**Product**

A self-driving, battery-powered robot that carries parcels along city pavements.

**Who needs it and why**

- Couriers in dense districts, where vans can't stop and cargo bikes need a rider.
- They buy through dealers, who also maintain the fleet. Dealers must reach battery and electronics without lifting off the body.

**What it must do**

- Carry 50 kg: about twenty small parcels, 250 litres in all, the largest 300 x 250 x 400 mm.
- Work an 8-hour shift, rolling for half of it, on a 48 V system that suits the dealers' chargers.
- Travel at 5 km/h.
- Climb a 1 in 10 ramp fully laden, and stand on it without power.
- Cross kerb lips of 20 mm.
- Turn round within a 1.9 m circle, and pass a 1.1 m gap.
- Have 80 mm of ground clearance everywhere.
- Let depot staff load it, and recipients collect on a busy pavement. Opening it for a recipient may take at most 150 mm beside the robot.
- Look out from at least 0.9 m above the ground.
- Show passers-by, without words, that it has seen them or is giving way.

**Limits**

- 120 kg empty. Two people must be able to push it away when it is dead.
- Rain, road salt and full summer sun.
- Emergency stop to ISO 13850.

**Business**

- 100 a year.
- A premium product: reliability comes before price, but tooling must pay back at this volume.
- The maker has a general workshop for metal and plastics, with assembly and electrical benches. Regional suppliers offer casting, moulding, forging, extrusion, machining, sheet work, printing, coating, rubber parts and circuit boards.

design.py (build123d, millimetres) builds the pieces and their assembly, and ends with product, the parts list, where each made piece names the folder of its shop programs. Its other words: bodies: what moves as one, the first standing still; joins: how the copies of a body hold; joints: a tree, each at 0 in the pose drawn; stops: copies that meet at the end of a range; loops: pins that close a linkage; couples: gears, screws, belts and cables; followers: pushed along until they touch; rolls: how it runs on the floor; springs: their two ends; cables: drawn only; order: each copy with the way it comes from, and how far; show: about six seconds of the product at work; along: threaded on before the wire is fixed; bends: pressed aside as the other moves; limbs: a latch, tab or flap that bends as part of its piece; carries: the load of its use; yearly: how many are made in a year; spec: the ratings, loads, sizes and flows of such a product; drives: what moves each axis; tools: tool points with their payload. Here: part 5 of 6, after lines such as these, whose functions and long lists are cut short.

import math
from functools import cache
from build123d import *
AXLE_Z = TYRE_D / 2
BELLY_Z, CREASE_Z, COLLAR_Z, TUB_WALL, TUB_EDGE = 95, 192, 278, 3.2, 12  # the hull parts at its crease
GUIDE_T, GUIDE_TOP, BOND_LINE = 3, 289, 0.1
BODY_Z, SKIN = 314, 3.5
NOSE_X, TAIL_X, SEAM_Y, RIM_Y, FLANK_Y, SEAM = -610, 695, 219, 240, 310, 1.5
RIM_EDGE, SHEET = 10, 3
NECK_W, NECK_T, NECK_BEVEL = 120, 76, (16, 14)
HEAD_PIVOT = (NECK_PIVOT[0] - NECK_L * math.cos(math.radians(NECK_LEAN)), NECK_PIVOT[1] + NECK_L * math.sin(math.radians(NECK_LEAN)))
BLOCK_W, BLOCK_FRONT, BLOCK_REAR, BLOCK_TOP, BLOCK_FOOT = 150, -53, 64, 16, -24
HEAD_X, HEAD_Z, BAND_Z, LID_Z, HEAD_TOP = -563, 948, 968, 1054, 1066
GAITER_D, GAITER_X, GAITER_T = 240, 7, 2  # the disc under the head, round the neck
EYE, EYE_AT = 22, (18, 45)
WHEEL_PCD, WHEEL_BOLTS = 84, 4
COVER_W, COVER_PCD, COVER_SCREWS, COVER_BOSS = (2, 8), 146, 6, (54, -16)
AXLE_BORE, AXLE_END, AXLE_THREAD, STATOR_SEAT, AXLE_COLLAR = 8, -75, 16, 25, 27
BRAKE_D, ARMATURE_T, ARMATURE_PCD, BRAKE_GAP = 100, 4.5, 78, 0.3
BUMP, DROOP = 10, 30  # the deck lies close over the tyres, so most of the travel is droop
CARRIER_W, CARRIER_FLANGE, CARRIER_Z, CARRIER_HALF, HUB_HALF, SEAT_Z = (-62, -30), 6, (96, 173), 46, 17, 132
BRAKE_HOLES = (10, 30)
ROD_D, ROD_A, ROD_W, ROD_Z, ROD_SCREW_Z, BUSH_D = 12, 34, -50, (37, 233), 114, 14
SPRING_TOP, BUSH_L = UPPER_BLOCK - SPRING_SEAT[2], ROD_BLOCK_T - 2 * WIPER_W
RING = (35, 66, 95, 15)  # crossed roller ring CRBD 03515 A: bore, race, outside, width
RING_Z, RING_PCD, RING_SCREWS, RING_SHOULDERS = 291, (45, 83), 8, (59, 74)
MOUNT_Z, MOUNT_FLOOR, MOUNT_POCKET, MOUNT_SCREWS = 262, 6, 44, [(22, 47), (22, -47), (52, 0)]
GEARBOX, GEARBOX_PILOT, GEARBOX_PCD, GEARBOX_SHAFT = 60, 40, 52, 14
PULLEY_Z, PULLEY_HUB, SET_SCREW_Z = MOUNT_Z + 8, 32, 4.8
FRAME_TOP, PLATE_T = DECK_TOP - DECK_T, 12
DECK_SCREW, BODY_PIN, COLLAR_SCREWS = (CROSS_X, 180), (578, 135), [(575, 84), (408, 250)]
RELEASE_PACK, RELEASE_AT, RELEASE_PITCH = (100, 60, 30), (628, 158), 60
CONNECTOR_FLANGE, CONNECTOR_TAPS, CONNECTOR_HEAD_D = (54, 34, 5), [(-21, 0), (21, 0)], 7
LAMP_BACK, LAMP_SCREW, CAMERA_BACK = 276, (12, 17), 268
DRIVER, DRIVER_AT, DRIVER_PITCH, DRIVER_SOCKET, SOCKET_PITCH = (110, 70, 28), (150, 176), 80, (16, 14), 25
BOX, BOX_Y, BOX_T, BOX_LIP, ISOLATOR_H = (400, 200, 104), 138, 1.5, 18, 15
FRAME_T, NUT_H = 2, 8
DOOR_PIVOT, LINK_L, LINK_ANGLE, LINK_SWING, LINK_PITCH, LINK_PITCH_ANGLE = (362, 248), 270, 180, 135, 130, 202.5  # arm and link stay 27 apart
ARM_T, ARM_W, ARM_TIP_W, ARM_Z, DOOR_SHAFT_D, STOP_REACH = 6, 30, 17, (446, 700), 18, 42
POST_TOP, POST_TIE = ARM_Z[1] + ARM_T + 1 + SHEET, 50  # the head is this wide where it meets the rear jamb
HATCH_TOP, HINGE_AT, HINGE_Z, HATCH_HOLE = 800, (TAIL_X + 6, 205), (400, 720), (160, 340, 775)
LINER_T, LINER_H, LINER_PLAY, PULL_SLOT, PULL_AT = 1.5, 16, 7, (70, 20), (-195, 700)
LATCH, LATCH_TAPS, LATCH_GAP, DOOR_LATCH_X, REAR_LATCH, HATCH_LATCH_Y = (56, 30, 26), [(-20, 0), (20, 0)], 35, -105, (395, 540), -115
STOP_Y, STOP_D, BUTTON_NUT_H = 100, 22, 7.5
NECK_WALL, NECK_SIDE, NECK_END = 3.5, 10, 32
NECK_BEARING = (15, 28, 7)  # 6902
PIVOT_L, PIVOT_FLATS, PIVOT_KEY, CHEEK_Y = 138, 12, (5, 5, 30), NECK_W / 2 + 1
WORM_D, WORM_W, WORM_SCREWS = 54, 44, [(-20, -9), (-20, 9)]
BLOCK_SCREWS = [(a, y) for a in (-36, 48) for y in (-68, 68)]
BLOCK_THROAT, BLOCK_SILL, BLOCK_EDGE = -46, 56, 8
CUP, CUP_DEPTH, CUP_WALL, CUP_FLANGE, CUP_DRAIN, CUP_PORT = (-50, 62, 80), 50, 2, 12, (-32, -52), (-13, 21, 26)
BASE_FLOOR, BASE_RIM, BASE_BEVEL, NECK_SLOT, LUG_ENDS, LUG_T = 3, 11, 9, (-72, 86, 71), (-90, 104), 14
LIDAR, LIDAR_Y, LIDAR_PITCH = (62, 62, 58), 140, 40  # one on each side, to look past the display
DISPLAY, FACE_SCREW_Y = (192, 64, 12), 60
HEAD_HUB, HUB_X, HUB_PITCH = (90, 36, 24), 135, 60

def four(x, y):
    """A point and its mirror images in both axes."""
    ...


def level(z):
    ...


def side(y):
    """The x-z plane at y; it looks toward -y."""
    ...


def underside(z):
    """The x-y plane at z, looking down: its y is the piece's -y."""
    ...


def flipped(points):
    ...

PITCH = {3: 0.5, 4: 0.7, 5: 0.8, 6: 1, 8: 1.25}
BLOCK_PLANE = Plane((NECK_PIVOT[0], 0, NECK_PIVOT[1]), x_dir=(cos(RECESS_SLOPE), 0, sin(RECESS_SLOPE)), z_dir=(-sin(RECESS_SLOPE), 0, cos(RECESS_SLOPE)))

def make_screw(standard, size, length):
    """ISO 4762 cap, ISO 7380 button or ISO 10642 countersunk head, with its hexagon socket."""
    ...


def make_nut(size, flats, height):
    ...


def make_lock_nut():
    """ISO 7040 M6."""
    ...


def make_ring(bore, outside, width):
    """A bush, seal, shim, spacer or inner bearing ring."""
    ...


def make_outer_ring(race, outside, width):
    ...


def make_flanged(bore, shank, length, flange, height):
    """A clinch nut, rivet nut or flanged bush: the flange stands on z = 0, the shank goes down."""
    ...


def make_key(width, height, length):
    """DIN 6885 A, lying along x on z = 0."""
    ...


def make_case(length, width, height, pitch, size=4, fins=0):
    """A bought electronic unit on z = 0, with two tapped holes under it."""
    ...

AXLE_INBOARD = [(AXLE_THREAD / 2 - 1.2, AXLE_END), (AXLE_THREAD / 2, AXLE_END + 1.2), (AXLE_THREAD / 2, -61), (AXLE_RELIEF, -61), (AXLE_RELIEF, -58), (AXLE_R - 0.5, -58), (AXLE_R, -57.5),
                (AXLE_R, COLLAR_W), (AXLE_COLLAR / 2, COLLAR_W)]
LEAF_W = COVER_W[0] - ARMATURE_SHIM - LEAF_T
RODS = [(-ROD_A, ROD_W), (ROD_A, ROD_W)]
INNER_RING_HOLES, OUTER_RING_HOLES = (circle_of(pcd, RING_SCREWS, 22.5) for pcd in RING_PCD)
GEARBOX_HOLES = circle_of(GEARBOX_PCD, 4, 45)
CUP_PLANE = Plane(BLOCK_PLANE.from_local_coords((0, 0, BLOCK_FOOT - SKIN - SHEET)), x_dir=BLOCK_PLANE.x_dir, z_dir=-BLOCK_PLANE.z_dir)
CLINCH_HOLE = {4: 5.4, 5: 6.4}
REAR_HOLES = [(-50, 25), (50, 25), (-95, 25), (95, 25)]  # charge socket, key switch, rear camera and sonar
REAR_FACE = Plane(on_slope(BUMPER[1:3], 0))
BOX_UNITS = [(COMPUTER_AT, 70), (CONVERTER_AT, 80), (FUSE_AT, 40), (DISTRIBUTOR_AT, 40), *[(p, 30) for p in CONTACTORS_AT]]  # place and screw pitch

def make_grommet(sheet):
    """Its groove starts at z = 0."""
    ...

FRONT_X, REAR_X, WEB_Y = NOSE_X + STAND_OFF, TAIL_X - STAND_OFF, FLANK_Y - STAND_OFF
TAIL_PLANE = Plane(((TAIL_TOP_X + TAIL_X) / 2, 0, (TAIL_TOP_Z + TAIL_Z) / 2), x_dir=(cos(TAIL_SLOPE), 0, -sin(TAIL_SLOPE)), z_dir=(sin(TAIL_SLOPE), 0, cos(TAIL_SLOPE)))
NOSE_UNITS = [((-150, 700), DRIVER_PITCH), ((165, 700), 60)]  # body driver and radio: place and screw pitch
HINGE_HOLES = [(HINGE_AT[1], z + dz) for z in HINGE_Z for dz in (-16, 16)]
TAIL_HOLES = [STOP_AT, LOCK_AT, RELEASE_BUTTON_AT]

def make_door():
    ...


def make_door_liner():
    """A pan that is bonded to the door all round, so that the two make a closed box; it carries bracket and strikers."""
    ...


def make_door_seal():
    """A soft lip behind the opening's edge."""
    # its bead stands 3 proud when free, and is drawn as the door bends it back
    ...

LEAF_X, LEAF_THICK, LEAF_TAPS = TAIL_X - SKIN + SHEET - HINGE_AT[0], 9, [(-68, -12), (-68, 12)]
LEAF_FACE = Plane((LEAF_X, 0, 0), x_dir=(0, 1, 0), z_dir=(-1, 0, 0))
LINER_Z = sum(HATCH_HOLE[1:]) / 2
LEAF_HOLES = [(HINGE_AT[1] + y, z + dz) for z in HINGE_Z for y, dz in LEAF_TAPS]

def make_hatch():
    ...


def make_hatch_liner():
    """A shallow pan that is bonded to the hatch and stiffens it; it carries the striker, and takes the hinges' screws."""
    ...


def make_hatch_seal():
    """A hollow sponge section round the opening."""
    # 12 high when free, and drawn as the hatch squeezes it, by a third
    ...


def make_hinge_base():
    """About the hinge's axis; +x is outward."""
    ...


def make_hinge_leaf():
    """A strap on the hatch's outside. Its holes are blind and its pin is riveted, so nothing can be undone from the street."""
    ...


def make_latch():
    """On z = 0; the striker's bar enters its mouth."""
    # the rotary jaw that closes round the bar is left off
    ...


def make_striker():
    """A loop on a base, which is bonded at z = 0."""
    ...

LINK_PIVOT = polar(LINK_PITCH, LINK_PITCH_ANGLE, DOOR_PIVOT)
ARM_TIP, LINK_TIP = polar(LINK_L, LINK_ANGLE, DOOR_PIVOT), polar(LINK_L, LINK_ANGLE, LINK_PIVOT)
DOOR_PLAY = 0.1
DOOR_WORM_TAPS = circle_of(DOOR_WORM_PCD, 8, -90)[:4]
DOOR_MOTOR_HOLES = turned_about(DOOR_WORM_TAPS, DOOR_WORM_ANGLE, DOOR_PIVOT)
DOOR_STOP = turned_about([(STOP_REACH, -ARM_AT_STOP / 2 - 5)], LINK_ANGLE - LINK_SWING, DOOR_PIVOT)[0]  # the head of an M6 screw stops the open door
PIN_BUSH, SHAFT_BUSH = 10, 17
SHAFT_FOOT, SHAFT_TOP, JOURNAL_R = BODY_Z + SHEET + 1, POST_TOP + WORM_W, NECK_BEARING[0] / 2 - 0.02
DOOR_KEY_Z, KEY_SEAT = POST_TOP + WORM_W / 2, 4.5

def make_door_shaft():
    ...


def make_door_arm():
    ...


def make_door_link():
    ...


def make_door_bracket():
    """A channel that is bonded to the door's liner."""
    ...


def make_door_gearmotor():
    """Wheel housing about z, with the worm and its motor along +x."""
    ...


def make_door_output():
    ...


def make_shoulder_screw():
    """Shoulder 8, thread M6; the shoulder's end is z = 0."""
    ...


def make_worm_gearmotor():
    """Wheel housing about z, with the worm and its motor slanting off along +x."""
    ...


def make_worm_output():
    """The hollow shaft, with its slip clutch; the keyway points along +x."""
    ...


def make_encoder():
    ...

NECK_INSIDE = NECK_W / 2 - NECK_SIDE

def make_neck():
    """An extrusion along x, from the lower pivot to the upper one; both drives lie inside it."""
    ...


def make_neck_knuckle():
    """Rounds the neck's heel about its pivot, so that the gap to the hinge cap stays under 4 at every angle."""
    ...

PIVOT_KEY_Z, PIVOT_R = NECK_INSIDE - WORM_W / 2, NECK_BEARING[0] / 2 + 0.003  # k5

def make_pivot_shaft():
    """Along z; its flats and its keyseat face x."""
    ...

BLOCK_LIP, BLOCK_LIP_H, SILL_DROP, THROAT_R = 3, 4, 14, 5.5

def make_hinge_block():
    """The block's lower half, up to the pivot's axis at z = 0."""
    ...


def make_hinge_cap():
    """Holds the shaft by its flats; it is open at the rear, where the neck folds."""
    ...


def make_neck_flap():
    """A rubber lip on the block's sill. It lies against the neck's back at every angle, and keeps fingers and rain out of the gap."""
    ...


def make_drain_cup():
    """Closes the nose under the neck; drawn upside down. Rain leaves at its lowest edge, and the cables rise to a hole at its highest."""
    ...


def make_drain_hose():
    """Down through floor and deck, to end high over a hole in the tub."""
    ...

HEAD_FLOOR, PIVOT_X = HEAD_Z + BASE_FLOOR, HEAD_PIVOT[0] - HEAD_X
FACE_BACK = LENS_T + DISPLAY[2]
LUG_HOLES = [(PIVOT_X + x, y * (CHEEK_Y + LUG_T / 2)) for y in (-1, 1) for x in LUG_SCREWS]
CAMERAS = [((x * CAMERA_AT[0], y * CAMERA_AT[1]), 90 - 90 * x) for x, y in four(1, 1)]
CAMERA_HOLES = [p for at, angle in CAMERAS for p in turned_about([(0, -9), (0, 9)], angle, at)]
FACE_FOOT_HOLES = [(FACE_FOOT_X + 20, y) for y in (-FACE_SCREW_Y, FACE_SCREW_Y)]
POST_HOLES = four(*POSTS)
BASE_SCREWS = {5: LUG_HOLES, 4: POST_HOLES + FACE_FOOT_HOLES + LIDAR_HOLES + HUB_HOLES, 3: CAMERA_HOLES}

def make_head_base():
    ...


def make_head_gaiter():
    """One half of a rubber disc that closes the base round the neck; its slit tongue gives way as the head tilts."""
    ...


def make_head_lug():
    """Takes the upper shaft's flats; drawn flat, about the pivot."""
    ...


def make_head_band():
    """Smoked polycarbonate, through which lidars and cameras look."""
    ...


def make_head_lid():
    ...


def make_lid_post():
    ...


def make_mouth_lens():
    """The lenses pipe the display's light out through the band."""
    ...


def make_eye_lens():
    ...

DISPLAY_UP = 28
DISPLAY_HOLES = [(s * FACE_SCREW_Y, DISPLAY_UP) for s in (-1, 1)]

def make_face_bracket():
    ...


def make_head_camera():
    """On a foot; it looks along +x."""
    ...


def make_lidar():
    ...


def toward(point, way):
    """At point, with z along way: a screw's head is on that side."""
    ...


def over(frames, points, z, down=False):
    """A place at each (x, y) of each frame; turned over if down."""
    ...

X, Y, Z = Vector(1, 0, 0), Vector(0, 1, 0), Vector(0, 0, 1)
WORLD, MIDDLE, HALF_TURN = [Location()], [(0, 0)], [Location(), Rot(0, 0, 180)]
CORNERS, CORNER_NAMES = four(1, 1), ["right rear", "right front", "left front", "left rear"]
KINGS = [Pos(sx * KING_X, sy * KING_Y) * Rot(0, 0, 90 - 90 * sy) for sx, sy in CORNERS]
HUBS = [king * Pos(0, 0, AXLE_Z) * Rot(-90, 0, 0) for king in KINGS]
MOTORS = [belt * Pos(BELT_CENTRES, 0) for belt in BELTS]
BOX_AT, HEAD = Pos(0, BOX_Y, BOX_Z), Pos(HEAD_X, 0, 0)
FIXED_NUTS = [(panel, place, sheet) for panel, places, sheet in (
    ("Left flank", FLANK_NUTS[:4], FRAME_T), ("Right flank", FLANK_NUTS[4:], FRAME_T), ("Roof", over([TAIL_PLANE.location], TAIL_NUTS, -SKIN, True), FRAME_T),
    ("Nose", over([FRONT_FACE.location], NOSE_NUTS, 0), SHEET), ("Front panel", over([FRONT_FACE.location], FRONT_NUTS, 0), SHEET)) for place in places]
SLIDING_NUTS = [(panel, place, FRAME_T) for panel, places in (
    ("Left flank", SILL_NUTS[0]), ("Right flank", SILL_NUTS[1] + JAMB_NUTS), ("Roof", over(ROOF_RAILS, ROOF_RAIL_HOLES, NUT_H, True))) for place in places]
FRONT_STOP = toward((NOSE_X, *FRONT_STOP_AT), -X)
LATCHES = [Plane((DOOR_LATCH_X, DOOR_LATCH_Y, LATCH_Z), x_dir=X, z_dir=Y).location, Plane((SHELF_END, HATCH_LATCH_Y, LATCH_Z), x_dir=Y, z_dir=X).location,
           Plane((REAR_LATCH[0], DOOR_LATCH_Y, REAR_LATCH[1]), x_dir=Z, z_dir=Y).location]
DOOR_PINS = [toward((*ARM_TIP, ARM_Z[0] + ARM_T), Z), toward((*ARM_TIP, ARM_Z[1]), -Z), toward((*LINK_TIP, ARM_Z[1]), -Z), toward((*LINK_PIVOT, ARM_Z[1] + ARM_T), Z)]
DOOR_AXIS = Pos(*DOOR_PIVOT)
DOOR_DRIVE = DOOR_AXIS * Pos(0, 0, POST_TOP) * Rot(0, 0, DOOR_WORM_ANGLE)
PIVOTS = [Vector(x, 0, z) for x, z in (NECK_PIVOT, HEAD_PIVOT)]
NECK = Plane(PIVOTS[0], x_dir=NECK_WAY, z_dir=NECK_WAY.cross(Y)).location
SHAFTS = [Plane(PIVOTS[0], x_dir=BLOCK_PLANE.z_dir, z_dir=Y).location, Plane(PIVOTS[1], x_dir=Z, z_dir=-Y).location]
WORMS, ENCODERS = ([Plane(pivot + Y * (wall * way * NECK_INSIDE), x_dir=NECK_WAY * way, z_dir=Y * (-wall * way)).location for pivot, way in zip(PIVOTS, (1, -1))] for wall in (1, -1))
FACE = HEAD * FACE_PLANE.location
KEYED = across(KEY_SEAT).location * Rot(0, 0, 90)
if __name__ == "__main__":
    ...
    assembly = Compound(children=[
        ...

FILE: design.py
        *[p * make_nut(STOP_D, 27, BUTTON_NUT_H) for p in over([TAIL_PLANE.location], TAIL_HOLES, -SKIN, True) + over([FRONT_STOP], MIDDLE, -SKIN, True) + over([REAR_FACE.location], REAR_HOLES, -TUB_WALL, True)],  # Button nut

        Pos() * make_hatch(),  # Hatch-1
        Plane((TAIL_X - SKIN, 0, LINER_Z), x_dir=Y, z_dir=-X).location * make_hatch_liner(),  # Hatch liner-1
        Pos() * make_hatch_seal(),  # Hatch seal-1
        *[Pos(*HINGE_AT, z) * make_hinge_base() for z in HINGE_Z],  # Hinge base
        *[Pos(*HINGE_AT, z) * make_hinge_leaf() for z in HINGE_Z],  # Hinge leaf

        *[toward((REAR_X - FRAME_T, y, z), -X) * make_screw(7380, 5, 10) for y, z in HINGE_HOLES],  # Hinge screw
        *[toward((TAIL_X - SKIN - LINER_T, y, z), -X) * make_screw(7380, 5, 10) for y, z in LEAF_HOLES],  # Leaf screw
        *[p * make_latch() for p in LATCHES],  # Latch
        *[p * make_screw(7380, 5, 10) for latch, t in zip(LATCHES, (BOX_T, FRAME_T, SHEET)) for p in over([latch], LATCH_TAPS, -t, True)],  # Latch screw
        *[p * make_striker() for p in over(LATCHES, MIDDLE, LATCH_GAP, True)],  # Striker

        Pos() * make_door(),  # Door-1
        Pos() * make_door_liner(),  # Door liner-1
        Pos() * make_door_seal(),  # Door seal-1
        Pos() * make_door_bracket(),  # Door bracket-1
        DOOR_AXIS * make_door_shaft(),  # Door shaft-1
        *[DOOR_AXIS * Pos(0, 0, z) * Rot(0, 0, LINK_ANGLE) * make_door_arm() for z in ARM_Z],  # Door arm
        Pos(*LINK_PIVOT, ARM_Z[1]) * Rot(0, 0, LINK_ANGLE) * make_door_link(),  # Door link-1
        DOOR_AXIS * Pos(0, 0, SHAFT_FOOT - 1) * make_flanged(15.02, SHAFT_BUSH + 0.03, SHEET, 23, 1),  # Shaft bush-1
        *[p * make_flanged(8.03, PIN_BUSH + 0.03, SHEET, 15, 1) for pin, play in zip(DOOR_PINS, (0, DOOR_PLAY, DOOR_PLAY, 0)) for p in over([pin], MIDDLE, 1 + play, True)],  # Pin bush
        *[p * make_shoulder_screw() for p in DOOR_PINS],  # Door pin
        *[p * make_screw(7380, 4, 10) for p in over(WORLD, DOOR_MOTOR_HOLES, POST_TOP - SHEET, True)],  # Door motor screw
        DOOR_DRIVE * make_door_gearmotor(),  # Door gearmotor-1
        DOOR_AXIS * Pos(0, 0, POST_TOP) * make_door_output(),  # Door output-1
        Pos(*DOOR_STOP, POST_TOP - SHEET) * Rot(180, 0, 0) * make_screw(4762, 6, 12),  # Door stop-1
        Pos(*DOOR_STOP, POST_TOP) * make_lock_nut(),  # Stop nut-1

        *[p * make_worm_gearmotor() for p in WORMS],  # Worm gearmotor
        *[p * make_worm_output() for p in over(SHAFTS, MIDDLE, NECK_INSIDE - WORM_W)],  # Worm output
        *[p * KEYED * make_key(*PIVOT_KEY) for p in (*over(SHAFTS, MIDDLE, PIVOT_KEY_Z), DOOR_AXIS * Pos(0, 0, DOOR_KEY_Z))],  # Worm key
        NECK * make_neck(),  # Neck-1
        NECK * make_neck_knuckle(),  # Neck knuckle-1
        *[p * make_encoder() for p in ENCODERS],  # Encoder
        *[p * make_ring(NECK_BEARING[0] + 0.05, 24, 12) for p in ENCODERS],  # Encoder ring
        *[p * make_screw(10642, 4, 18) for p in over(WORMS + ENCODERS, WORM_SCREWS, -NECK_SIDE, True)],  # Neck screw
        *[p * make_pivot_shaft() for p in SHAFTS],  # Pivot shaft
        *[p * Rot(turn, 0, 0) * Pos(0, 0, NECK_W / 2 - NECK_BEARING[2]) * make_ring(NECK_BEARING[0], 19.2, NECK_BEARING[2]) for p in SHAFTS for turn in (0, 180)],  # Neck bearing inner
        *[p * Rot(turn, 0, 0) * Pos(0, 0, NECK_W / 2 - NECK_BEARING[2]) * make_outer_ring(19.2, *NECK_BEARING[1:]) for p in SHAFTS for turn in (0, 180)],  # Neck bearing outer
        *[p * Rot(turn, 0, 0) * Pos(0, 0, NECK_W / 2) * make_ring(15.1, 21, CHEEK_Y - NECK_W / 2) for p in SHAFTS for turn in (0, 180)],  # Shim
        BLOCK_PLANE.location * make_hinge_block(),  # Hinge block-1
        BLOCK_PLANE.location * make_hinge_cap(),  # Hinge cap-1
        *[p * make_screw(4762, 6, 40) for p in over([BLOCK_PLANE.location], BLOCK_SCREWS, BLOCK_FOOT - SKIN - SHEET, True)],  # Hinge bolt
        BLOCK_PLANE.location * make_neck_flap(),  # Neck flap-1
        CUP_PLANE.location * make_drain_cup(),  # Drain cup-1
        *[p * make_grommet(CUP_WALL) for p in over([CUP_PLANE.location], flipped([CUP_DRAIN]), CUP_DEPTH)],  # Drain grommet
        Pos() * make_drain_hose(),  # Drain hose-1

        HEAD * make_head_base(),  # Head base-1
        *[HEAD * Pos(PIVOT_X, 0, z) * Rot(turn, 0, 0) * make_head_gaiter() for z, turn in ((HEAD_Z - GAITER_T, 0), (HEAD_Z, 180))],  # Head gaiter
        *[side(y).location * Pos(*HEAD_PIVOT) * make_head_lug() for y in (-CHEEK_Y, CHEEK_Y + LUG_T)],  # Head lug
        *[p * make_screw(7380, 5, 12) for p in over([HEAD], LUG_HOLES, HEAD_Z, True)],  # Lug screw
        HEAD * Pos(0, 0, BOND_LINE) * make_head_band(),  # Head band-1
        HEAD * make_face_bracket(),  # Face bracket-1
        *[p * make_flanged(4, CLINCH_HOLE[4], 0.9, 7.9, 2) for p in over([HEAD], FACE_FOOT_HOLES, HEAD_FLOOR + FRAME_T)],  # Face nut
        FACE * Pos(0, DISPLAY_UP, -FACE_BACK) * make_case(*DISPLAY, 2 * FACE_SCREW_Y),  # Display-1
        *[p * make_screw(7380, 4, 8) for p in over([FACE], DISPLAY_HOLES, -FACE_BACK - FRAME_T, True)],  # Display screw
        FACE * make_mouth_lens(),  # Mouth lens-1
        *[FACE * Pos(way * EYE_AT[0], EYE_AT[1]) * make_eye_lens() for way in (-1, 1)],  # Eye lens
        *[HEAD * Pos(*at, HEAD_FLOOR) * Rot(0, 0, angle) * make_head_camera() for at, angle in CAMERAS],  # Head camera
        *[p * make_screw(7380, 3, 10) for p in over([HEAD], CAMERA_HOLES, HEAD_Z, True)],  # Camera screw
        *[HEAD * Pos(0, way * LIDAR_Y, HEAD_FLOOR) * make_lidar() for way in (-1, 1)],  # Lidar
        HEAD * Pos(HUB_X, 0, HEAD_FLOOR) * Rot(0, 0, 90) * make_case(*HEAD_HUB, HUB_PITCH),  # Head hub-1
        *[p * make_lid_post() for p in over([HEAD], POST_HOLES, HEAD_FLOOR)],  # Lid post
        *[p * make_screw(7380, 4, 10) for p in over([HEAD], BASE_SCREWS[4], HEAD_Z, True)],  # Base screw
        HEAD * make_head_lid(),  # Head lid-1
        *[p * make_screw(10642, 4, 12) for p in over([HEAD], POST_HOLES, HEAD_TOP)],  # Head screw
    ])


# ================================================================ pieces
def made(names, material, finish, **more):
    return {n: {"folder": n.lower().replace(" ", "_"), "material": material, "finish": finish, **more} for n in names.split(", ")}


def bought(names, what, finish=None, grams=None, **more):
    return {n: {"bought": what, **({"finish": finish} if finish else {}), **({"grams": grams} if grams else {}), **more} for n in names.split(", ")}


def threads(size, plane, points, depth, male=False, pitch=None):
    """Threads that go into the piece from a plane that looks out of it."""
    return [{"male": male, "d": size, "pitch": pitch or PITCH[size], "from": list(plane.from_local_coords((*p, 0))), "to": list(plane.from_local_coords((*p, -depth)))} for p in points]


def feet(pitch):
    return threads(4, underside(0), [(-pitch / 2, 0), (pitch / 2, 0)], 8)


ALLOY, SHEET_ALLOY, PROFILE_ALLOY = "aluminium 6061-T6", "aluminium 5052-H32", "aluminium 6063-T6"
GREY, DARK, BLACK, ANODISED, METAL = "#a9a5a1 plastic", "#3b3734 plastic", "#2a2826 paint", "#2a2826 anodised", "aluminium"
LAMP_THREADS = threads(3, Plane((0, 0, 0), x_dir=Y, z_dir=-X), [(way * LAMP_SCREW[0], -LAMP_SCREW[1]) for way in (-1, 1)], 6)
FITTING_THREAD, BUFFER_STUD = threads(STOP_D, level(0), MIDDLE, 14, True, 1), threads(4, level(0), MIDDLE, 8, male=True)
HUB_MOTOR = "frameless outer-rotor hub motor 48 V 250 W, 10 N m rated, 30 N m peak, 18 slots, 20 poles of N42SH"
BRAKE = "permanent-magnet power-off brake 24 V 16 W, 20 N m, armature on a leaf spring"
STEERING_RING = "sealed crossed roller bearing CRBD 03515 A, 35 x 95 x 15, both rings tapped M4"
STEERING_MOTOR = "geared brushless servo motor 48 V 100 W, 50:1, 14 N m, with multi-turn absolute encoder, IP65"
WORM_MOTOR = "geared DC motor 48 V 30 W with self-locking worm, 500:1, 20 N m, hollow shaft with slip clutch at 30 N m, IP65"
DOOR_MOTOR = "geared DC motor 48 V 60 W with self-locking worm, 500:1, 30 N m, hollow shaft with absolute encoder and slip clutch at 38 N m"
ENCODER, HINGE = "absolute ring encoder 5 V, 14 bit, bore 15, IP65", "die-cast strap torque hinge 1.5 N m, riveted pin"
SEALANT = "polyurethane sealant, from a cartridge"

PIECES = {
    **made("Spine, Side rail, Cross tube, Ledge", ALLOY, BLACK),
    **made("Corner plate A, Corner plate B, Leg, Steering disc", ALLOY, ANODISED),
    **made("Motor mount, Rod block, Carrier, Motor shell, Motor cover, Head lug, Lid post, Clamp bar", ALLOY, METAL),
    **made("Hinge block, Hinge cap", ALLOY, "polished aluminium"),
    **made("Head base", ALLOY, "#4a4744 paint"),
    **made("Neck", PROFILE_ALLOY, "#45423e anodised"),
    **made("Shelf leg, Front leg", PROFILE_ALLOY, METAL),
    **made("Deck", SHEET_ALLOY, BLACK), **made("Rim", ALLOY, ANODISED), **made("Belt guard, Electronics box, Box lid", SHEET_ALLOY, ANODISED),
    **made("Tray, Bumper stay, Floor cover, Pod bracket, Face bracket, Door bracket, Service cover, Hatch liner", SHEET_ALLOY, METAL),
    **made("Floor, Bulkhead, Nose frame, Tail frame, Shelf, Front shelf, Door post, Front jamb, Rear jamb, Roof rail, Roof bow", SHEET_ALLOY, METAL),
    **made("Axle, Pivot shaft", "alloy steel 42CrMo4", "zinc steel"),
    **made("Axle spacer, Body pin, Nut bar", "stainless steel 304", "stainless steel"),
    **made("Door shaft, Door link", "mild steel S235", "zinc steel"), **made("Door arm", "structural steel S355", "zinc steel"),
    **made("Spring", "spring steel", "zinc steel"),
    **made("Tyre", "rubber NR", "#3a3532 rubber"), **made("Head gaiter, Neck flap", "rubber EPDM", "black rubber"),
    **made("Wheel cap", "ASA", "#8c8580 plastic"),
    **made("Tub, Collar, Pod shell, Pod lower shell, Shield, Door liner, Drain cup, Neck knuckle", "ASA", DARK),
    **made("Left flank, Right flank, Door, Nose, Front panel, Roof, Hatch", "ASA", GREY),
    **made("Head lid", "ASA", "#7a4a30 plastic"),
    **made("Head band", "PC", "#241a12 plastic"),
    **made("Pod window", "acrylic", "#322e2b plastic"),
    **made("Side guide, End guide", "acrylic", "#ecd3a0 plastic"),
    **made("Light lens, Mouth lens, Eye lens", "acrylic", "white plastic"),
    **made("Control board, Hall board", "FR4", "green plastic"),

    **bought("Stator", HUB_MOTOR, "copper", 1450), **bought("Magnet ring", HUB_MOTOR, "steel", 450),
    **bought("Brake magnet", BRAKE, "blackened steel", 700, threads=threads(5, underside(CARRIER_W[1]), four(*BRAKE_HOLES), 10)),
    **bought("Brake armature", BRAKE, "steel", 186), **bought("Armature spring", BRAKE, "steel", 14, material="spring steel", flexible=True),
    **bought("Armature shim", "shim ring DIN 988 4 x 8 x 1", "steel", 0.3), **bought("Circlip", "circlip DIN 472 42 x 1.75", "blackened steel", 5, material="spring steel", flexible=True),
    **bought("Hall sensor", "bipolar Hall latch DRV5013AD, TO-92", "black plastic", 0.1),
    **bought("Wheel bearing inner, Wheel bearing outer", "BEARING 6004"), **bought("Neck bearing inner, Neck bearing outer", "BEARING 6902"),
    **bought("Lip seal", "radial shaft seal 25 x 35 x 7", "black rubber", 6, material="rubber NBR"),
    **bought("Steering ring outer", STEERING_RING, "steel", 380, threads=threads(4, level(RING[3]), OUTER_RING_HOLES, RING[3])),
    **bought("Steering ring inner", STEERING_RING, "steel", 240, threads=threads(4, underside(0), INNER_RING_HOLES, RING[3])),
    **bought("Steering gearmotor", STEERING_MOTOR, "blackened steel", 1450, threads=threads(5, level(0), GEARBOX_HOLES, 12)), **bought("Steering output", STEERING_MOTOR, "steel", 60),
    **bought("Pulley", "flanged timing pulley 8M, 30 teeth, bore 14 H7 with keyway", METAL, 190, material=ALLOY, threads=threads(5, side(-PULLEY_HUB / 2), [(0, SET_SCREW_Z)], (PULLEY_HUB - GEARBOX_SHAFT) / 2)),
    **bought("Belt", "carbon-cord timing belt 880-8M-12", "black rubber", 55, material="rubber CR"),
    **bought("Guide rod", "hardened and ground stainless shaft 12 h6 x 196", "steel", 171, material="stainless steel 420"),
    **bought("Guide bush", "bronze-backed PTFE plain bush 12 x 14 x 8", "bronze", 2.7, material="bronze"),
    **bought("Rod wiper", "wiper ring 12 x 16 x 3", "black rubber", 0.5, material="rubber NBR"), **bought("Spring seat", "shim washer 12.2 x 24 x 1", "stainless steel", 2.6),
    **bought("Brake seal", "V-ring VS-100", "black rubber", 15, material="rubber NBR"),
    **bought("Cable clip", "P-clip for a cable of 7", "black plastic", 1, material="PA6"),
    **bought("Stop sleeve", "polymer sleeve 12 x 16 x 45", "white plastic", 6, material="acetal (POM)"),
    **bought("Droop buffer", "rubber buffer 14 x 26 with stud M4", "black rubber", 5, threads=BUFFER_STUD),
    **bought("Bump buffer", "rubber buffer 14 x 32 with stud M4", "black rubber", 6, material="rubber NR", threads=BUFFER_STUD),
    **bought("Stator key", "parallel key DIN 6885 A 8 x 7 x 20", "steel", 8),
    **bought("Axle key", "parallel key DIN 6885 A 6 x 6 x 20", "steel", 5), **bought("Worm key", "parallel key DIN 6885 A 5 x 5 x 30", "steel", 6),
    **bought("Worm gearmotor", WORM_MOTOR, "zinc steel", 720, threads=threads(4, underside(0), flipped(WORM_SCREWS), 10)), **bought("Worm output", WORM_MOTOR, "steel", 90),
    **bought("Door gearmotor", DOOR_MOTOR, "zinc steel", 1100, threads=threads(4, underside(0), flipped(DOOR_WORM_TAPS), 10)), **bought("Door output", DOOR_MOTOR, "steel", 90),
    **bought("Encoder", ENCODER, "black plastic", 35, threads=threads(4, underside(0), WORM_SCREWS, 10)), **bought("Encoder ring", ENCODER, "steel", 20),
    **bought("Shim", "shim ring DIN 988 15 x 21 x 1", "steel", 1),
    **bought("Battery", "lithium-ion battery 48 V 2 kWh with management board, protection and thermistors, IP67", "#33383d paint", 14000),
    **bought("Corner driver", "two-channel brushless motor driver 48 V, 25 A peak, CAN, with safe torque off, and a brake switch on a 24 V input of its own, IP65", METAL, 280, threads=feet(DRIVER_PITCH)),
    **bought("Body driver", "three-channel DC motor driver 48 V 5 A, CAN, with encoder inputs; logic, latch, lamp and audio outputs on 12 V, IP65", METAL, 250, threads=feet(DRIVER_PITCH)),
    **bought("Computer", "embedded computer 12 V 25 W with fan, two Ethernet ports and inertial unit", "blackened steel", 740, threads=feet(BOX_UNITS[0][1])),
    **bought("Converter", "DC-DC converter 48 V to 12 V 15 A", METAL, 380, threads=feet(BOX_UNITS[1][1])),
    **bought("Fuse block", "battery fuse block 58 V: main fuse 50 A, tap fuse 10 A, minus stud", "black plastic", 70, threads=feet(BOX_UNITS[2][1])),
    **bought("Distributor", "distribution module 58 V: four fuses 25 A, one fuse 10 A, minus bus, precharge, taps for CAN, brake rail and shunt regulator", "black plastic", 170, threads=feet(BOX_UNITS[3][1])),
    **bought("Contactor", "DC contactor 48 V 100 A, coil 12 V 3 W, with mirror contact and auxiliary make contact 24 V 4 A", "black plastic", 160, threads=feet(BOX_UNITS[4][1])),
    **bought("Radio", "LTE and GNSS router 12 V 5 W with antenna sockets and two Ethernet ports, IP65", "black plastic", 130, threads=feet(NOSE_UNITS[1][1])),
    **bought("Antenna", "GNSS and LTE puck antenna 80 x 15 with ground plane, for sticking under a plastic panel, IP67", "black plastic", 90),
    **bought("Head hub", "eight-port Ethernet hub 12 V 2 W, with power on its ports, IP65", "black plastic", 60, threads=feet(HUB_PITCH)),
    **bought("Pod hub", "eight-port Ethernet hub 12 V 2 W, with power on its ports", "black plastic", 60, threads=feet(HUB_PITCH)),
    **bought("Release pack", "buffered DC supply, 48 V to 24 V 4 A, with NiMH battery 0.8 Ah and fuse, IP67", "black plastic", 400, threads=feet(RELEASE_PITCH)),
    **bought("Shunt regulator", "shunt regulator 56 V with braking resistor and thermal cut-out, 40 W, 600 W for 5 s, IP65", METAL, 260, threads=feet(RELEASE_PITCH)),
    **bought("Lidar", "360 degree lidar 12 V 6.5 W, IP67", "black plastic", 265, threads=feet(LIDAR_PITCH)),
    **bought("Head camera", "wide-angle camera 12 V 1 W on foot, IP67", "black plastic", 40, threads=threads(3, underside(0), [(0, -9), (0, 9)], 8)),
    **bought("Pod camera", "wide-angle camera with range sensor 12 V 1 W, IP67", "black plastic", 25, threads=LAMP_THREADS),
    **bought("Display", "LED matrix display 192 x 64, 12 V 5 W, IP65", "black plastic", 120, threads=feet(2 * FACE_SCREW_Y)),
    **bought("Pod lamp", "red LED marker lamp 12 V 1 W, IP67", "#e8262a plastic", 40, threads=LAMP_THREADS),
    **bought("Light bar", "white LED bar 12 V 3 W", "white plastic", 30),
    **bought("Side strip", "warm white LED strip in channel, 760 long, 12 V 3 W, IP67", "#f4dfb0 plastic", 70),
    **bought("End strip", "warm white LED strip in channel, 380 long, 12 V 1.5 W, IP67", "#f4dfb0 plastic", 35),
    **bought("Speaker", "surface exciter 4 ohm 10 W", "black plastic", 110),
    **bought("Stop button", "emergency stop button 22 mm, three break contacts 24 V 4 A, IP65", "red plastic", 70, threads=FITTING_THREAD),
    **bought("Release button", "momentary push button 22 mm, make contact 24 V 4 A, IP65", "black plastic", 30, threads=FITTING_THREAD),
    **bought("Hatch lock", "key cylinder 22 mm with weather shutter, spring return and Bowden cable", "stainless steel", 80, threads=FITTING_THREAD),
    **bought("Rear camera", "camera with 150 degree lens in a 22 mm barrel, 12 V 1 W, IP67", "black plastic", 30, threads=FITTING_THREAD),
    **bought("Rear sonar", "ultrasonic range sensor 0.15 to 2.5 m in a 22 mm barrel, 12 V 0.5 W, CAN, IP67", "black plastic", 25, threads=FITTING_THREAD),
    **bought("Charge socket", "charging socket 22 mm with cap, 60 V 15 A, IP67", "black plastic", 35, threads=FITTING_THREAD),
    **bought("Key switch", "key switch 22 mm, positions run, off and push, two poles, 60 V 4 A, IP65", "black plastic", 45, threads=FITTING_THREAD),
    **bought("Button nut", "switch nut M22 x 1", "black plastic", 3, threads=threads(STOP_D, level(BUTTON_NUT_H), MIDDLE, BUTTON_NUT_H, pitch=1)),
    **bought("Latch", "electric rotary latch 12 V, 1500 N, with door contact, inside release and a lever for a pull cable", "zinc steel", 150, threads=threads(5, underside(0), LATCH_TAPS, 10)),
    **bought("Striker", "striker loop 6 on a base 30 x 56", "zinc steel", 60),
    **bought("Hinge base", HINGE, "black paint", 50, threads=threads(5, Plane((REAR_X - HINGE_AT[0], 0, 0), x_dir=Y, z_dir=-X), [(0, -16), (0, 16)], 10)),
    **bought("Hinge leaf", HINGE, "black paint", 75, threads=threads(5, LEAF_FACE, LEAF_TAPS, LEAF_THICK - 2)),
    **bought("Door seal", "soft EPDM lip seal 16 x 2, 25 N a metre to close, by the metre", "black rubber", 83, material="rubber EPDM"),
    **bought("Left hem seal, Right hem seal", "EPDM L section 6.5 x 8, by the metre", "black rubber", 50, material="rubber EPDM"),
    **bought("Front seal", "EPDM L section 6.5 x 8, by the metre", "black rubber", 15, material="rubber EPDM"), **bought("Tail apron", "EPDM strip 14 x 1.5, by the metre", "black rubber", 11, material="rubber EPDM"),
    **bought("Jamb seal", "closed-cell EPDM strip 7 x 12, by the metre", "black rubber", 6, material="foam"), **bought("Lamp gasket", "closed-cell EPDM tape 5 x 3, by the metre", "black rubber", 0.5, material="foam"),
    **bought("Roof seal", "closed-cell EPDM tape 21 x 10, by the metre", "black rubber", 30, material="foam"), **bought("Nose seal", "closed-cell EPDM tape 24 x 10, by the metre", "black rubber", 16, material="foam"),
    **bought("Hatch seal", "hollow EPDM sponge seal 8 x 12, by the metre", "black rubber", 25, material="foam"),
    **bought("Hull seal", "EPDM T section 14 x 5, by the metre", "black rubber", 170, material="rubber EPDM"),
    **bought("Drain hose", "EPDM hose 8 x 11, by the metre", "black rubber", 25, material="rubber EPDM"),
    **bought("Lid gasket", "EPDM foam tape 3 thick, by the metre", "black rubber", 6, material="foam"),
    **bought("Seam bead", SEALANT, "#77736f rubber", 16, material="rubber"), **bought("Corner bead", SEALANT, "#77736f rubber", 2, material="rubber"),
    **bought("Shaft bush", "polymer flanged bush 15 x 17 x 4", "grey plastic", 1, material="acetal (POM)"),
    **bought("Pin bush", "bronze-backed PTFE flanged bush 8 x 10 x 4", "bronze", 2, material="bronze"),
    **bought("Door pin", "shoulder screw 8 x 4, M6", "stainless steel", 8, threads=threads(6, level(0), MIDDLE, ARM_T, male=True)),
    **bought("Bonding nut", "bonding fastener with collar M5, base 24", "stainless steel", 7, threads=threads(5, level(NUT_H), MIDDLE, NUT_H - 1)),
    **bought("Slide screw", "low-head shoulder screw 6 x 2.2, M5, head 13", "stainless steel", 4, threads=threads(5, level(0), MIDDLE, 6, male=True)),
    **bought("Crush sleeve", "spacer 15 x 8.4 x 37", METAL, 12), **bought("Floor plug", "blind grommet for a 16 hole in 2 sheet", "black rubber", 1, material="rubber EPDM"),
    **bought("Rivet nut", "blind rivet nut M6", "stainless steel", 4, threads=threads(6, level(1), MIDDLE, 13)),
    **bought("Isolator", "vibration isolator 20 x 15, M5 inside at both ends", "black rubber", 14, threads=threads(5, underside(0), MIDDLE, 7.5) + threads(5, level(ISOLATOR_H), MIDDLE, 7)),
    **bought("Grommet", "membrane grommet IP67 for a 16 hole in 1.5 sheet, cables 5 to 10", "black rubber", 1, material="rubber EPDM"),
    **bought("Bulkhead grommet, Drain grommet", "cable grommet for a 16 hole in 2 sheet", "black rubber", 1, material="rubber EPDM"),
    **bought("Lead bush", "insulating bush 6.5 x 8 x 9", "white plastic", 1, material="PA6"),
    **bought("Collar spacer", "spacer 10 x 5.3 x 20", METAL, 3), **bought("Guard spacer", "spacer 8 x 4.3 x 18", METAL, 2), **bought("Lid spacer", "spacer 8 x 4.3 x 2", METAL, 0.2),
    **bought("Body socket", "blind-mate socket, 19 poles, IP67", "black plastic", 35, threads=threads(3, level(0), CONNECTOR_TAPS, CONNECTOR_FLANGE[2])),
    **bought("Body plug", "blind-mate plug, 19 poles, IP67", "black plastic", 35, threads=threads(3, underside(0), CONNECTOR_TAPS, CONNECTOR_FLANGE[2])),
    # All screws and the axle nuts carry a locking patch; the patch also seals the screws in the electronics box's floor.
    **bought("Axle nut", "ISO4035 M16x1.5"), **bought("Battery nut, Stop nut", "ISO7040 M6"), **bought("Set screw", "ISO4026 M5x8"), **bought("Rod screw", "ISO4026 M4x6"),
    **bought("Axle washer", "ISO7089 M16"), **bought("Plate dowel", "ISO2338 6x16"), **bought("Door stop", "ISO4762 M6x12"),
    **bought("Tub nut", "CLINCH M5"), **bought("Lid nut, Service nut, Face nut, Floor nut", "CLINCH M4"),
    **bought("Battery stud", "STUD M6x16"), **bought("Isolator stud", "STUD M5x10"), **bought("Board standoff", "STANDOFF M3x10"),
    **bought("Plate bolt", "ISO4762 M8x60"), **bought("Hinge bolt", "ISO4762 M6x40"), **bought("Collar screw", "ISO4762 M5x30"), **bought("Brake screw", "ISO4762 M5x14"),
    **bought("Ring screw, Disc screw", "ISO10642 M4x16"), **bought("Head screw", "ISO10642 M4x12"),
    **bought("Neck screw", "ISO10642 M4x18"), **bought("Block screw, Leg screw", "ISO10642 M6x20"),
    **bought("Body bolt", "ISO7380 M8x14"), **bought("Mount screw", "ISO7380 M6x20"), **bought("Tray screw, Stay screw", "ISO7380 M6x16"), **bought("Wheel bolt", "ISO7380 M6x12"),
    **bought("Gearbox screw", "ISO7380 M5x16"), **bought("Deck screw, Lug screw", "ISO7380 M5x12"), **bought("Tub screw, Hinge screw, Latch screw, Leaf screw", "ISO7380 M5x10"),
    **bought("Box screw, Panel screw", "ISO7380 M5x8"), **bought("Guard screw", "ISO7380 M4x25"), **bought("Pod screw", "ISO7380 M4x16"), **bought("Cover screw", "ISO7380 M4x12"),
    **bought("Shield screw, Clip screw, Driver screw, Door motor screw, Base screw", "ISO7380 M4x10"),
    **bought("Unit screw, Lid screw, Bulkhead screw, Display screw, Armature screw, Pack screw, Floor screw, Bracket screw", "ISO7380 M4x8"), **bought("Service screw", "ISO7380 M4x6"),
    **bought("Camera screw", "ISO7380 M3x10"), **bought("Board screw, Lamp screw, Connector screw", "ISO7380 M3x6"),
}
PIECES["Axle"]["threads"] = threads(AXLE_THREAD, underside(AXLE_END), MIDDLE, AXLE_INBOARD[2][1] - AXLE_END, True, 1.5)
PIECES["Body pin"]["threads"] = threads(8, underside(-12), MIDDLE, 10, male=True)
for name, points in (("Corner plate A", [BODY_PIN]), ("Corner plate B", flipped([BODY_PIN]))):
    PIECES[name]["threads"] = threads(8, level(FRAME_TOP), points, PLATE_T)

# ================================================================ bodies and joins
PER_CORNER = {"Plate bolt": 4, "Ring screw": RING_SCREWS, "Disc screw": RING_SCREWS, "Mount screw": 3, "Gearbox screw": 4, "Leg screw": 4, "Shield screw": 2, "Rod block": 2, "Block screw": 4,
              "Guard spacer": 4, "Guard screw": 4, "Stop sleeve": 2, "Guide rod": 2, "Spring": 2, "Guide bush": 4, "Wheel bearing inner": 2, "Wheel bearing outer": 2, "Cover screw": COVER_SCREWS, "Armature screw": 3,
              "Brake screw": 4, "Wheel bolt": WHEEL_BOLTS, "Driver screw": 2, "Pod screw": 2, "Bracket screw": 2, "Pod lamp": 2, "Lamp screw": 6,
              "Plate dowel": 2, "Rod screw": 2, "Hall sensor": 3, "Armature shim": 3, "Crush sleeve": 4, "Clamp bar": 4, "Rod wiper": 8, "Spring seat": 2, "Lamp gasket": 2}
CORNER_PLATES = ["Corner plate A-1", "Corner plate B-1", "Corner plate A-2", "Corner plate B-2"]


def of(k, names):
    """The copies of these pieces at corner k."""
    return [f"{n}-{k * PER_CORNER.get(n, 1) + i + 1}" for n in names.split(", ") for i in range(PER_CORNER.get(n, 1))]


def copies(name, first, last=None):
    """Copies 1 to first, or first to last."""
    return [f"{name}-{i}" for i in (range(first, last + 1) if last else range(1, first + 1))]


def one(names):
    return [f"{n}-1" for n in names.split(", ")]


def joined(how, hosts, guests):
    """Each guest to the one host, or to the host in its own place."""
    hosts = [hosts] * len(guests) if isinstance(hosts, str) else hosts
    return [[guest, host, how] for host, guest in zip(hosts, guests)]


BODIES = {"frame": ["Spine-1"]}
JOINS = [
    # TIG fillet welds, all round on both walls of the spine
    *joined("weld", "Spine-1", copies("Cross tube", 2) + copies("Ledge", 4)),
    *[join for rail in copies("Side rail", 2) for join in joined("weld", rail, copies("Cross tube", 2))],
    *joined("weld", "Door shaft-1", copies("Door arm", 2)),
    # TIG stitches along the laps of the body frame
    *joined("weld", "Floor-1", one("Bulkhead, Nose frame, Tail frame, Door post, Shelf leg, Front leg, Front jamb, Rear jamb")),
    *joined("weld", "Shelf-1", one("Tail frame, Door post, Shelf leg, Rear jamb")), *joined("weld", "Front shelf-1", one("Front leg, Front jamb")),
    *joined("weld", "Door post-1", one("Rear jamb")),
    *[join for rail in copies("Roof rail", 2) for join in joined("weld", rail, copies("Roof bow", 4))],
    *joined("weld", "Bulkhead-1", ["Nose frame-1", "Front shelf-1", *copies("Roof rail", 2)]), *joined("weld", "Tail frame-1", copies("Roof rail", 2)),
    *joined("crimp", ["Side rail-1"] * 3 + ["Side rail-2"] * 3 + ["Spine-1"] * 4, copies("Rivet nut", 10)),
    *joined("press", "Tray-1", copies("Tub nut", 6) + copies("Battery stud", 4) + copies("Isolator stud", 4)),
    *joined("press", "Electronics box-1", copies("Lid nut", 4) + copies("Board standoff", 4)), *joined("snap", "Electronics box-1", copies("Grommet", 17)),
    *joined("press", "Bulkhead-1", copies("Service nut", 4)), *joined("snap", "Bulkhead-1", copies("Bulkhead grommet", 5)), *joined("press", "Face bracket-1", copies("Face nut", 2)),
    *joined("press", ["Bumper stay-1"] * 2 + ["Bumper stay-2"] * 2, copies("Tub nut", 7, 10)), *joined("press", "Floor-1", copies("Floor nut", 6)),
    *joined("snap", "Floor-1", copies("Floor plug", 12)), *joined("snap", "Drain cup-1", one("Drain grommet")), *joined("press", "Drain grommet-1", one("Drain hose")),
    *joined("press", ["Door bracket-1"] * 3 + ["Door post-1"] * 2, copies("Pin bush", 4) + ["Shaft bush-1"]),
    *joined("press", "Neck-1", copies("Neck bearing outer", 4)),
    *joined("press", ["Pivot shaft-1"] * 2 + ["Pivot shaft-2"] * 2, copies("Neck bearing inner", 4)),
    # methacrylate adhesive; acrylic tape under lights, seals and the drain cup; retaining compound under the encoder rings
    *[[f"Bonding nut-{n}", f"{panel}-1", "glue"] for n, (panel, _, _) in enumerate(FIXED_NUTS + SLIDING_NUTS, 1)],
    *joined("glue", one("Left flank, Right flank, Front panel, Nose, Roof, Neck"), one("Left hem seal, Right hem seal, Front seal, Nose seal, Antenna, Neck knuckle")),
    *joined("glue", "Roof-1", copies("Roof seal", 2)), *joined("glue", "Tail frame-1", ["Tail apron-1", *copies("Jamb seal", 2)]),

    *joined("glue", "Collar-1", copies("Side guide", 2) + copies("End guide", 2)), *joined("glue", "Deck-1", copies("Side strip", 2) + copies("End strip", 2)),
    *joined("glue", "Nose frame-1", copies("Light bar", 2)), *joined("glue", copies("Light bar", 2), copies("Light lens", 2)),
    *joined("glue", one("Front panel, Right flank, Tail frame, Door, Hatch, Box lid, Head base"), one("Speaker, Door seal, Hatch seal, Door liner, Hatch liner, Lid gasket, Head band")),
    *joined("glue", one("Door liner, Collar, Hinge block, Nose frame"), one("Door bracket, Hull seal, Neck flap, Drain cup")), *joined("glue", "Head base-1", copies("Head gaiter", 2)),
    *joined("glue", one("Door liner, Hatch liner, Door liner"), copies("Striker", 3)), *joined("glue", "Box lid-1", copies("Lid spacer", 4)), *joined("glue", "Electronics box-1", copies("Corner bead", 4)),
    *joined("glue", "Roof-1", one("Seam bead")),  # it clings to every panel that it lies between
    *joined("glue", copies("Pivot shaft", 2), copies("Encoder ring", 2)), *joined("glue", "Display-1", ["Mouth lens-1", *copies("Eye lens", 2)]),
]
for k, corner in enumerate(CORNER_NAMES):
    BODIES[f"{corner} leg"] = of(k, "Leg, Steering disc, Steering ring inner, Disc screw, Leg screw, Cable clip, Clip screw, Shield, Shield screw, Rod block, Block screw, Droop buffer, Bump buffer, Guide bush, Rod wiper, Spring seat, Spring")
    BODIES[f"{corner} carrier"] = of(k, "Carrier, Guide rod, Rod screw, Stop sleeve, Brake magnet, Brake seal, Brake screw, Axle, Lead bush, Axle key, Axle washer, Axle nut, Axle spacer, Wheel bearing inner, Stator key, Stator, Hall board, Hall sensor")
    BODIES[f"{corner} wheel"] = of(k, "Motor shell, Motor cover, Cover screw, Magnet ring, Wheel bearing outer, Circlip, Lip seal, Armature spring, Armature shim, Armature screw, Rim, Tyre, Wheel cap, Wheel bolt")
    BODIES[f"{corner} armature"] = of(k, "Brake armature")
    BODIES[f"{corner} pulley"] = of(k, "Steering output, Pulley, Set screw")
    JOINS += [*joined("press", of(k, "Axle"), of(k, "Stator")), *joined("press", [block for block in of(k, "Rod block") for _ in RODS], of(k, "Guide bush")),
              *joined("press", of(k, "Motor cover, Motor shell, Motor cover, Guide rod"), of(k, "Wheel bearing outer, Lip seal, Stop sleeve")), *joined("press", CORNER_PLATES[k], of(k, "Plate dowel")),
              *joined("glue", of(k, "Motor shell, Stator, Axle"), of(k, "Magnet ring, Hall board, Lead bush")), *joined("solder", of(k, "Hall board")[0], of(k, "Hall sensor")),
              *joined("overmould", of(k, "Rim"), of(k, "Tyre")), *joined("snap", of(k, "Tyre, Motor cover"), of(k, "Wheel cap, Circlip")),
              *joined("press", [block for block in of(k, "Rod block") for _ in 2 * RODS], of(k, "Rod wiper")), *joined("press", of(k, "Brake magnet"), of(k, "Brake seal")),
              *joined("glue", of(k, "Pod lower shell")[0], of(k, "Pod window, Nut bar")), *joined("glue", of(k, "Pod lamp"), of(k, "Lamp gasket"))]
BODIES |= {
    "neck": ["Neck-1", "Neck knuckle-1", *copies("Worm gearmotor", 2), *copies("Encoder", 2), *copies("Neck screw", 8), *copies("Neck bearing outer", 4)],
    "head": [*one("Head base, Head band, Head lid, Face bracket, Display, Mouth lens, Head hub"), *copies("Lidar", 2), "Pivot shaft-2", "Worm output-2", "Worm key-2", "Encoder ring-2",
             *copies("Neck bearing inner", 3, 4), *copies("Shim", 3, 4), *copies("Head lug", 2), *copies("Lug screw", 4), *copies("Face nut", 2), *copies("Display screw", 2),
             *copies("Head gaiter", 2), *copies("Eye lens", 2), *copies("Head camera", 4), *copies("Camera screw", 8), *copies("Lid post", 4), *copies("Base screw", 12), *copies("Head screw", 4)],
    "door arms": ["Door shaft-1", *copies("Door arm", 2), "Door output-1", "Worm key-3", *copies("Door pin", 2)],
    "door link": ["Door link-1", *copies("Door pin", 3, 4)],
    "door": [*one("Door, Door liner, Door bracket, Striker"), "Striker-3", *copies("Pin bush", 3)],
    "hatch": ["Hatch-1", "Hatch liner-1", "Striker-2", *copies("Hinge leaf", 2), *copies("Leaf screw", 4)],
}


# ================================================================ joints and drives
def spot(frame, x=0, y=0, z=0):
    return list((frame * Pos(x, y, z)).position)


def hinge(name, on, moves, at, axis, span=None, **more):
    return {"name": name, "type": "hinge", "on": on, "moves": moves, "at": list(at), "axis": list(axis), **({"range": span} if span else {}), **more}


JOINTS = [
    hinge("neck fold", "frame", "neck", PIVOTS[0], Y, [-4, 66]),  # the controller tilts the head as far as the neck folds, to keep it off the roof
    hinge("head tilt", "neck", "head", PIVOTS[1], -Y, [0, 70]),
    # door and hatch each move only once their latches have let go; the jaws are no joints here
    hinge("door", "frame", "door arms", (*DOOR_PIVOT, POST_TOP), -Z, [0, LINK_SWING]),
    hinge("door leaf", "door arms", "door", (*ARM_TIP, ARM_Z[1]), Z),
    hinge("door link", "frame", "door link", (*LINK_PIVOT, POST_TOP), -Z),
    hinge("hatch", "frame", "hatch", (*HINGE_AT, HINGE_Z[0]), Z, [0, 100], holds_by=one("Hinge base, Hinge leaf")),
]
WORM_DRIVES = [("neck fold", one("Worm gearmotor, Worm output"), 20, 25, 30), ("head tilt", ["Worm gearmotor-2", "Worm output-2"], 6, 12, 45), ("door", one("Door gearmotor, Door output"), 30, 36, 35)]
DRIVES = [{"joint": joint, "by": by, "rated": rated, "peak": peak, "speed": speed, "brake": True} for joint, by, rated, peak, speed in WORM_DRIVES]
STOPS = [{"joint": "door", "at": LINK_SWING, "between": ["Door arm-2", "Door stop-1"]}]
FLAP_ROOT = (BLOCK_SILL - 2, 0, 5 - SILL_DROP)
LIMBS = [{"name": "neck flap", "of": "Neck flap-1", "box": [[0, -CHEEK_Y, FLAP_ROOT[2]], [BLOCK_REAR, CHEEK_Y, NECK_T]], "at": spot(BLOCK_PLANE.location, *FLAP_ROOT), "axis": list(Y), "range": [0, 90]},
         *[{"name": f"gaiter tongue {n}", "of": f"Head gaiter-{n}", "box": [[NECK_SLOT[0], -1, -1], [NECK_T / 2, NECK_W / 2, GAITER_T + 1]],
            "at": spot(HEAD, PIVOT_X + NECK_SLOT[0], 0, HEAD_Z - GAITER_T), "axis": list(Y), "range": [0, 130]} for n in (1, 2)]]
FOLLOWERS = [{"joint": limb["name"], "between": [limb["name"], "Neck-1"], "toward": -1} for limb in LIMBS]
COUPLES, SPRINGS, BENDS = [], [], []
for k, corner in enumerate(CORNER_NAMES):
    JOINTS += [hinge(f"{corner} steering", "frame", f"{corner} leg", spot(KINGS[k], z=RING_Z), Z, [-90, 90]),
               hinge(f"{corner} pulley", "frame", f"{corner} pulley", spot(MOTORS[k], z=MOUNT_Z), Z),
               {"name": f"{corner} suspension", "type": "slide", "on": f"{corner} leg", "moves": f"{corner} carrier", "at": spot(KINGS[k], 0, ROD_W, AXLE_Z), "axis": list(Z), "range": [-DROOP, BUMP]},
               hinge(f"{corner} wheel", f"{corner} carrier", f"{corner} wheel", spot(HUBS[k]), -Y),
               {"name": f"{corner} brake", "type": "slide", "on": f"{corner} wheel", "moves": f"{corner} armature", "at": spot(HUBS[k], z=LEAF_W), "axis": list(-Y * CORNERS[k][1]),
                "range": [0, BRAKE_GAP], "flexes": of(k, "Armature spring")[0]}]
    DRIVES += [{"joint": f"{corner} steering", "by": of(k, "Steering gearmotor, Steering output"), "rated": 30, "peak": 45, "speed": 90},
               {"joint": f"{corner} wheel", "by": of(k, "Stator, Magnet ring"), "rated": 10, "peak": 30, "speed": 708, "brake": True}]
    COUPLES += [{"follows": f"{corner} pulley", "drive": f"{corner} steering", "between": of(k, "Pulley, Steering disc"), "belt": of(k, "Belt")[0]}]
    STOPS += [{"joint": f"{corner} {joint}", "at": end, "between": [of(k, a)[n], of(k, b)[0]]} for joint, end, a, n, b in
              (("suspension", -DROOP, "Carrier", 0, "Droop buffer"), ("suspension", BUMP, "Spring seat", 0, "Stop sleeve"),
               ("brake", 0, "Brake armature", 0, "Armature spring"), ("brake", BRAKE_GAP, "Brake armature", 0, "Brake magnet"))]
    BENDS += [of(k, "Bump buffer, Carrier")]
    SPRINGS += [{"copy": spring, "from": [f"{corner} carrier", spot(KINGS[k], *rod, SEAT_Z)], "to": [f"{corner} leg", spot(KINGS[k], *rod, SPRING_TOP)]} for spring, rod in zip(of(k, "Spring"), RODS)]


# ================================================================ order of assembly
def put(what, way=None, travel=None, path=None):
    what = [what] if isinstance(what, str) else what
    return {"put": what, **({"from": list(way), "travel": travel} if way is not None else {}), **({"path": [list(move) for move in path]} if path else {})}


def group(name, steps, way=None, travel=None, path=None):
    """Built aside, then put in as one."""
    return [{"group": name, "steps": steps}, put("@" + name, way, travel, path)]


def axis_of(place):
    return Plane(place).z_dir


def corner_steps(k):
    at, out = lambda names: of(k, names), Y * CORNERS[k][1]
    name, key_way = CORNER_NAMES[k], Plane(HUBS[k]).x_dir
    inner, outer, blocks, bushes, wipers = at("Wheel bearing inner"), at("Wheel bearing outer"), at("Rod block"), at("Guide bush"), at("Rod wiper")
    # sealant goes on the cover's flange, and into the axle's bore round the leads; neither is drawn
    sensors = group(f"{name} sensors", [put(at("Hall board")), put(at("Hall sensor"), out, 12)], -out, 15)
    cover = [put(at("Motor cover")), put([inner[0], outer[0]], out, 20), put(at("Circlip"), out, 10), put(at("Lip seal"), -out, 12),
             put(at("Armature shim"), -out, 25), put(at("Brake armature, Armature spring"), -out, 25), put(at("Armature screw"), -out, 16)]
    carrier = [put(at("Carrier")), put(at("Guide rod"), Z, 140), put(at("Rod screw"), -out, 10), put(at("Brake magnet"), out, 10), put(at("Brake screw"), -out, 45), put(at("Brake seal"), out, 15)]
    hub = [put(at("Axle")), put(at("Lead bush, Stator key"), key_way, 12), *group(f"{name} stator", [put(at("Stator")), *sensors], out, 60),
           *group(f"{name} rotor", [put(at("Motor shell")), put([inner[1], outer[1]], -out, 60), put(at("Magnet ring"), -out, 45)], out, 65),
           *group(f"{name} cover", cover, -out, 88), put(at("Cover screw"), -out, 16), put(at("Axle spacer"), -out, 75), put(at("Axle key"), key_way, 10),
           *group(f"{name} carrier", carrier, -out, 75), put(at("Axle washer"), -out, 16), put(at("Axle nut"), -out, 15)]
    leg = [put(at("Leg")), put(at("Shield"), out, 20), put(at("Shield screw"), out, 14), put(at("Cable clip"), -out, 10), put(at("Clip screw"), -out, 14)]
    strut = [put(blocks[0]), put(bushes[:2], Z, 15), put(wipers[:2], Z, 6), put(wipers[2:4], -Z, 6), put(at("Droop buffer"), Z, 12), *group(f"{name} hub motor", hub, Z, 60),
             put(at("Stop sleeve"), Z, 105), put(at("Spring"), Z, 105), put(at("Spring seat"), Z, 50),
             *group(f"{name} top block", [put(blocks[1]), put(bushes[2:], -Z, 15), put(wipers[4:6], -Z, 6), put(wipers[6:], Z, 6), put(at("Bump buffer"), -Z, 12)], Z, 80),
             *group(f"{name} leg", leg, -out, 20), put(at("Block screw"), -out, 25),
             *group(f"{name} disc", [put(at("Steering disc")), put(at("Steering ring inner, Steering ring outer"), Z, 10), put(at("Disc screw"), -Z, 25)], Z, 10), put(at("Leg screw"), Z, 25)]
    # The endless belt is looped round the pulley before that goes on its shaft. The plate then comes down with its motor slid toward the wheel, so that the belt drops slack over the disc.
    belt = [put(at("Belt")), put(at("Pulley"), path=[Plane(MOTORS[k]).x_dir * -20, Z * 30])]
    drive = [put(at("Motor mount")), put(at("Steering gearmotor, Steering output"), -Z, 40), put(at("Gearbox screw"), Z, 50), *group(f"{name} belt", belt, Z, 35), put(at("Set screw"), -Plane(MOTORS[k]).y_dir, 12)]
    plate = [put(CORNER_PLATES[k]), put(at("Plate dowel"), Z, 20), *group(f"{name} steering drive", drive, -Z, 20), put(at("Mount screw"), Z, 25),
             put(at("Guard spacer"), -Z, 25), put(at("Belt guard"), path=[-Z * 9, Plane(MOTORS[k]).x_dir * -21.5, -Z * 190]), put(at("Guard screw"), -Z, 28)]
    module = [*strut, *group(f"{name} plate", plate, Z, 35), put(at("Ring screw"), Z, 20),
              *group(f"{name} wheel", [put(at("Rim")), put(at("Tyre"), out, 140)], out, 140), put(at("Wheel bolt"), out, 16), put(at("Wheel cap"), out, 20)]
    return [*group(f"{name} corner", module, Z, 230), put(at("Crush sleeve"), -Z, 45), put(at("Clamp bar"), -Z, 15), put(at("Plate bolt"), -Z, 65)]
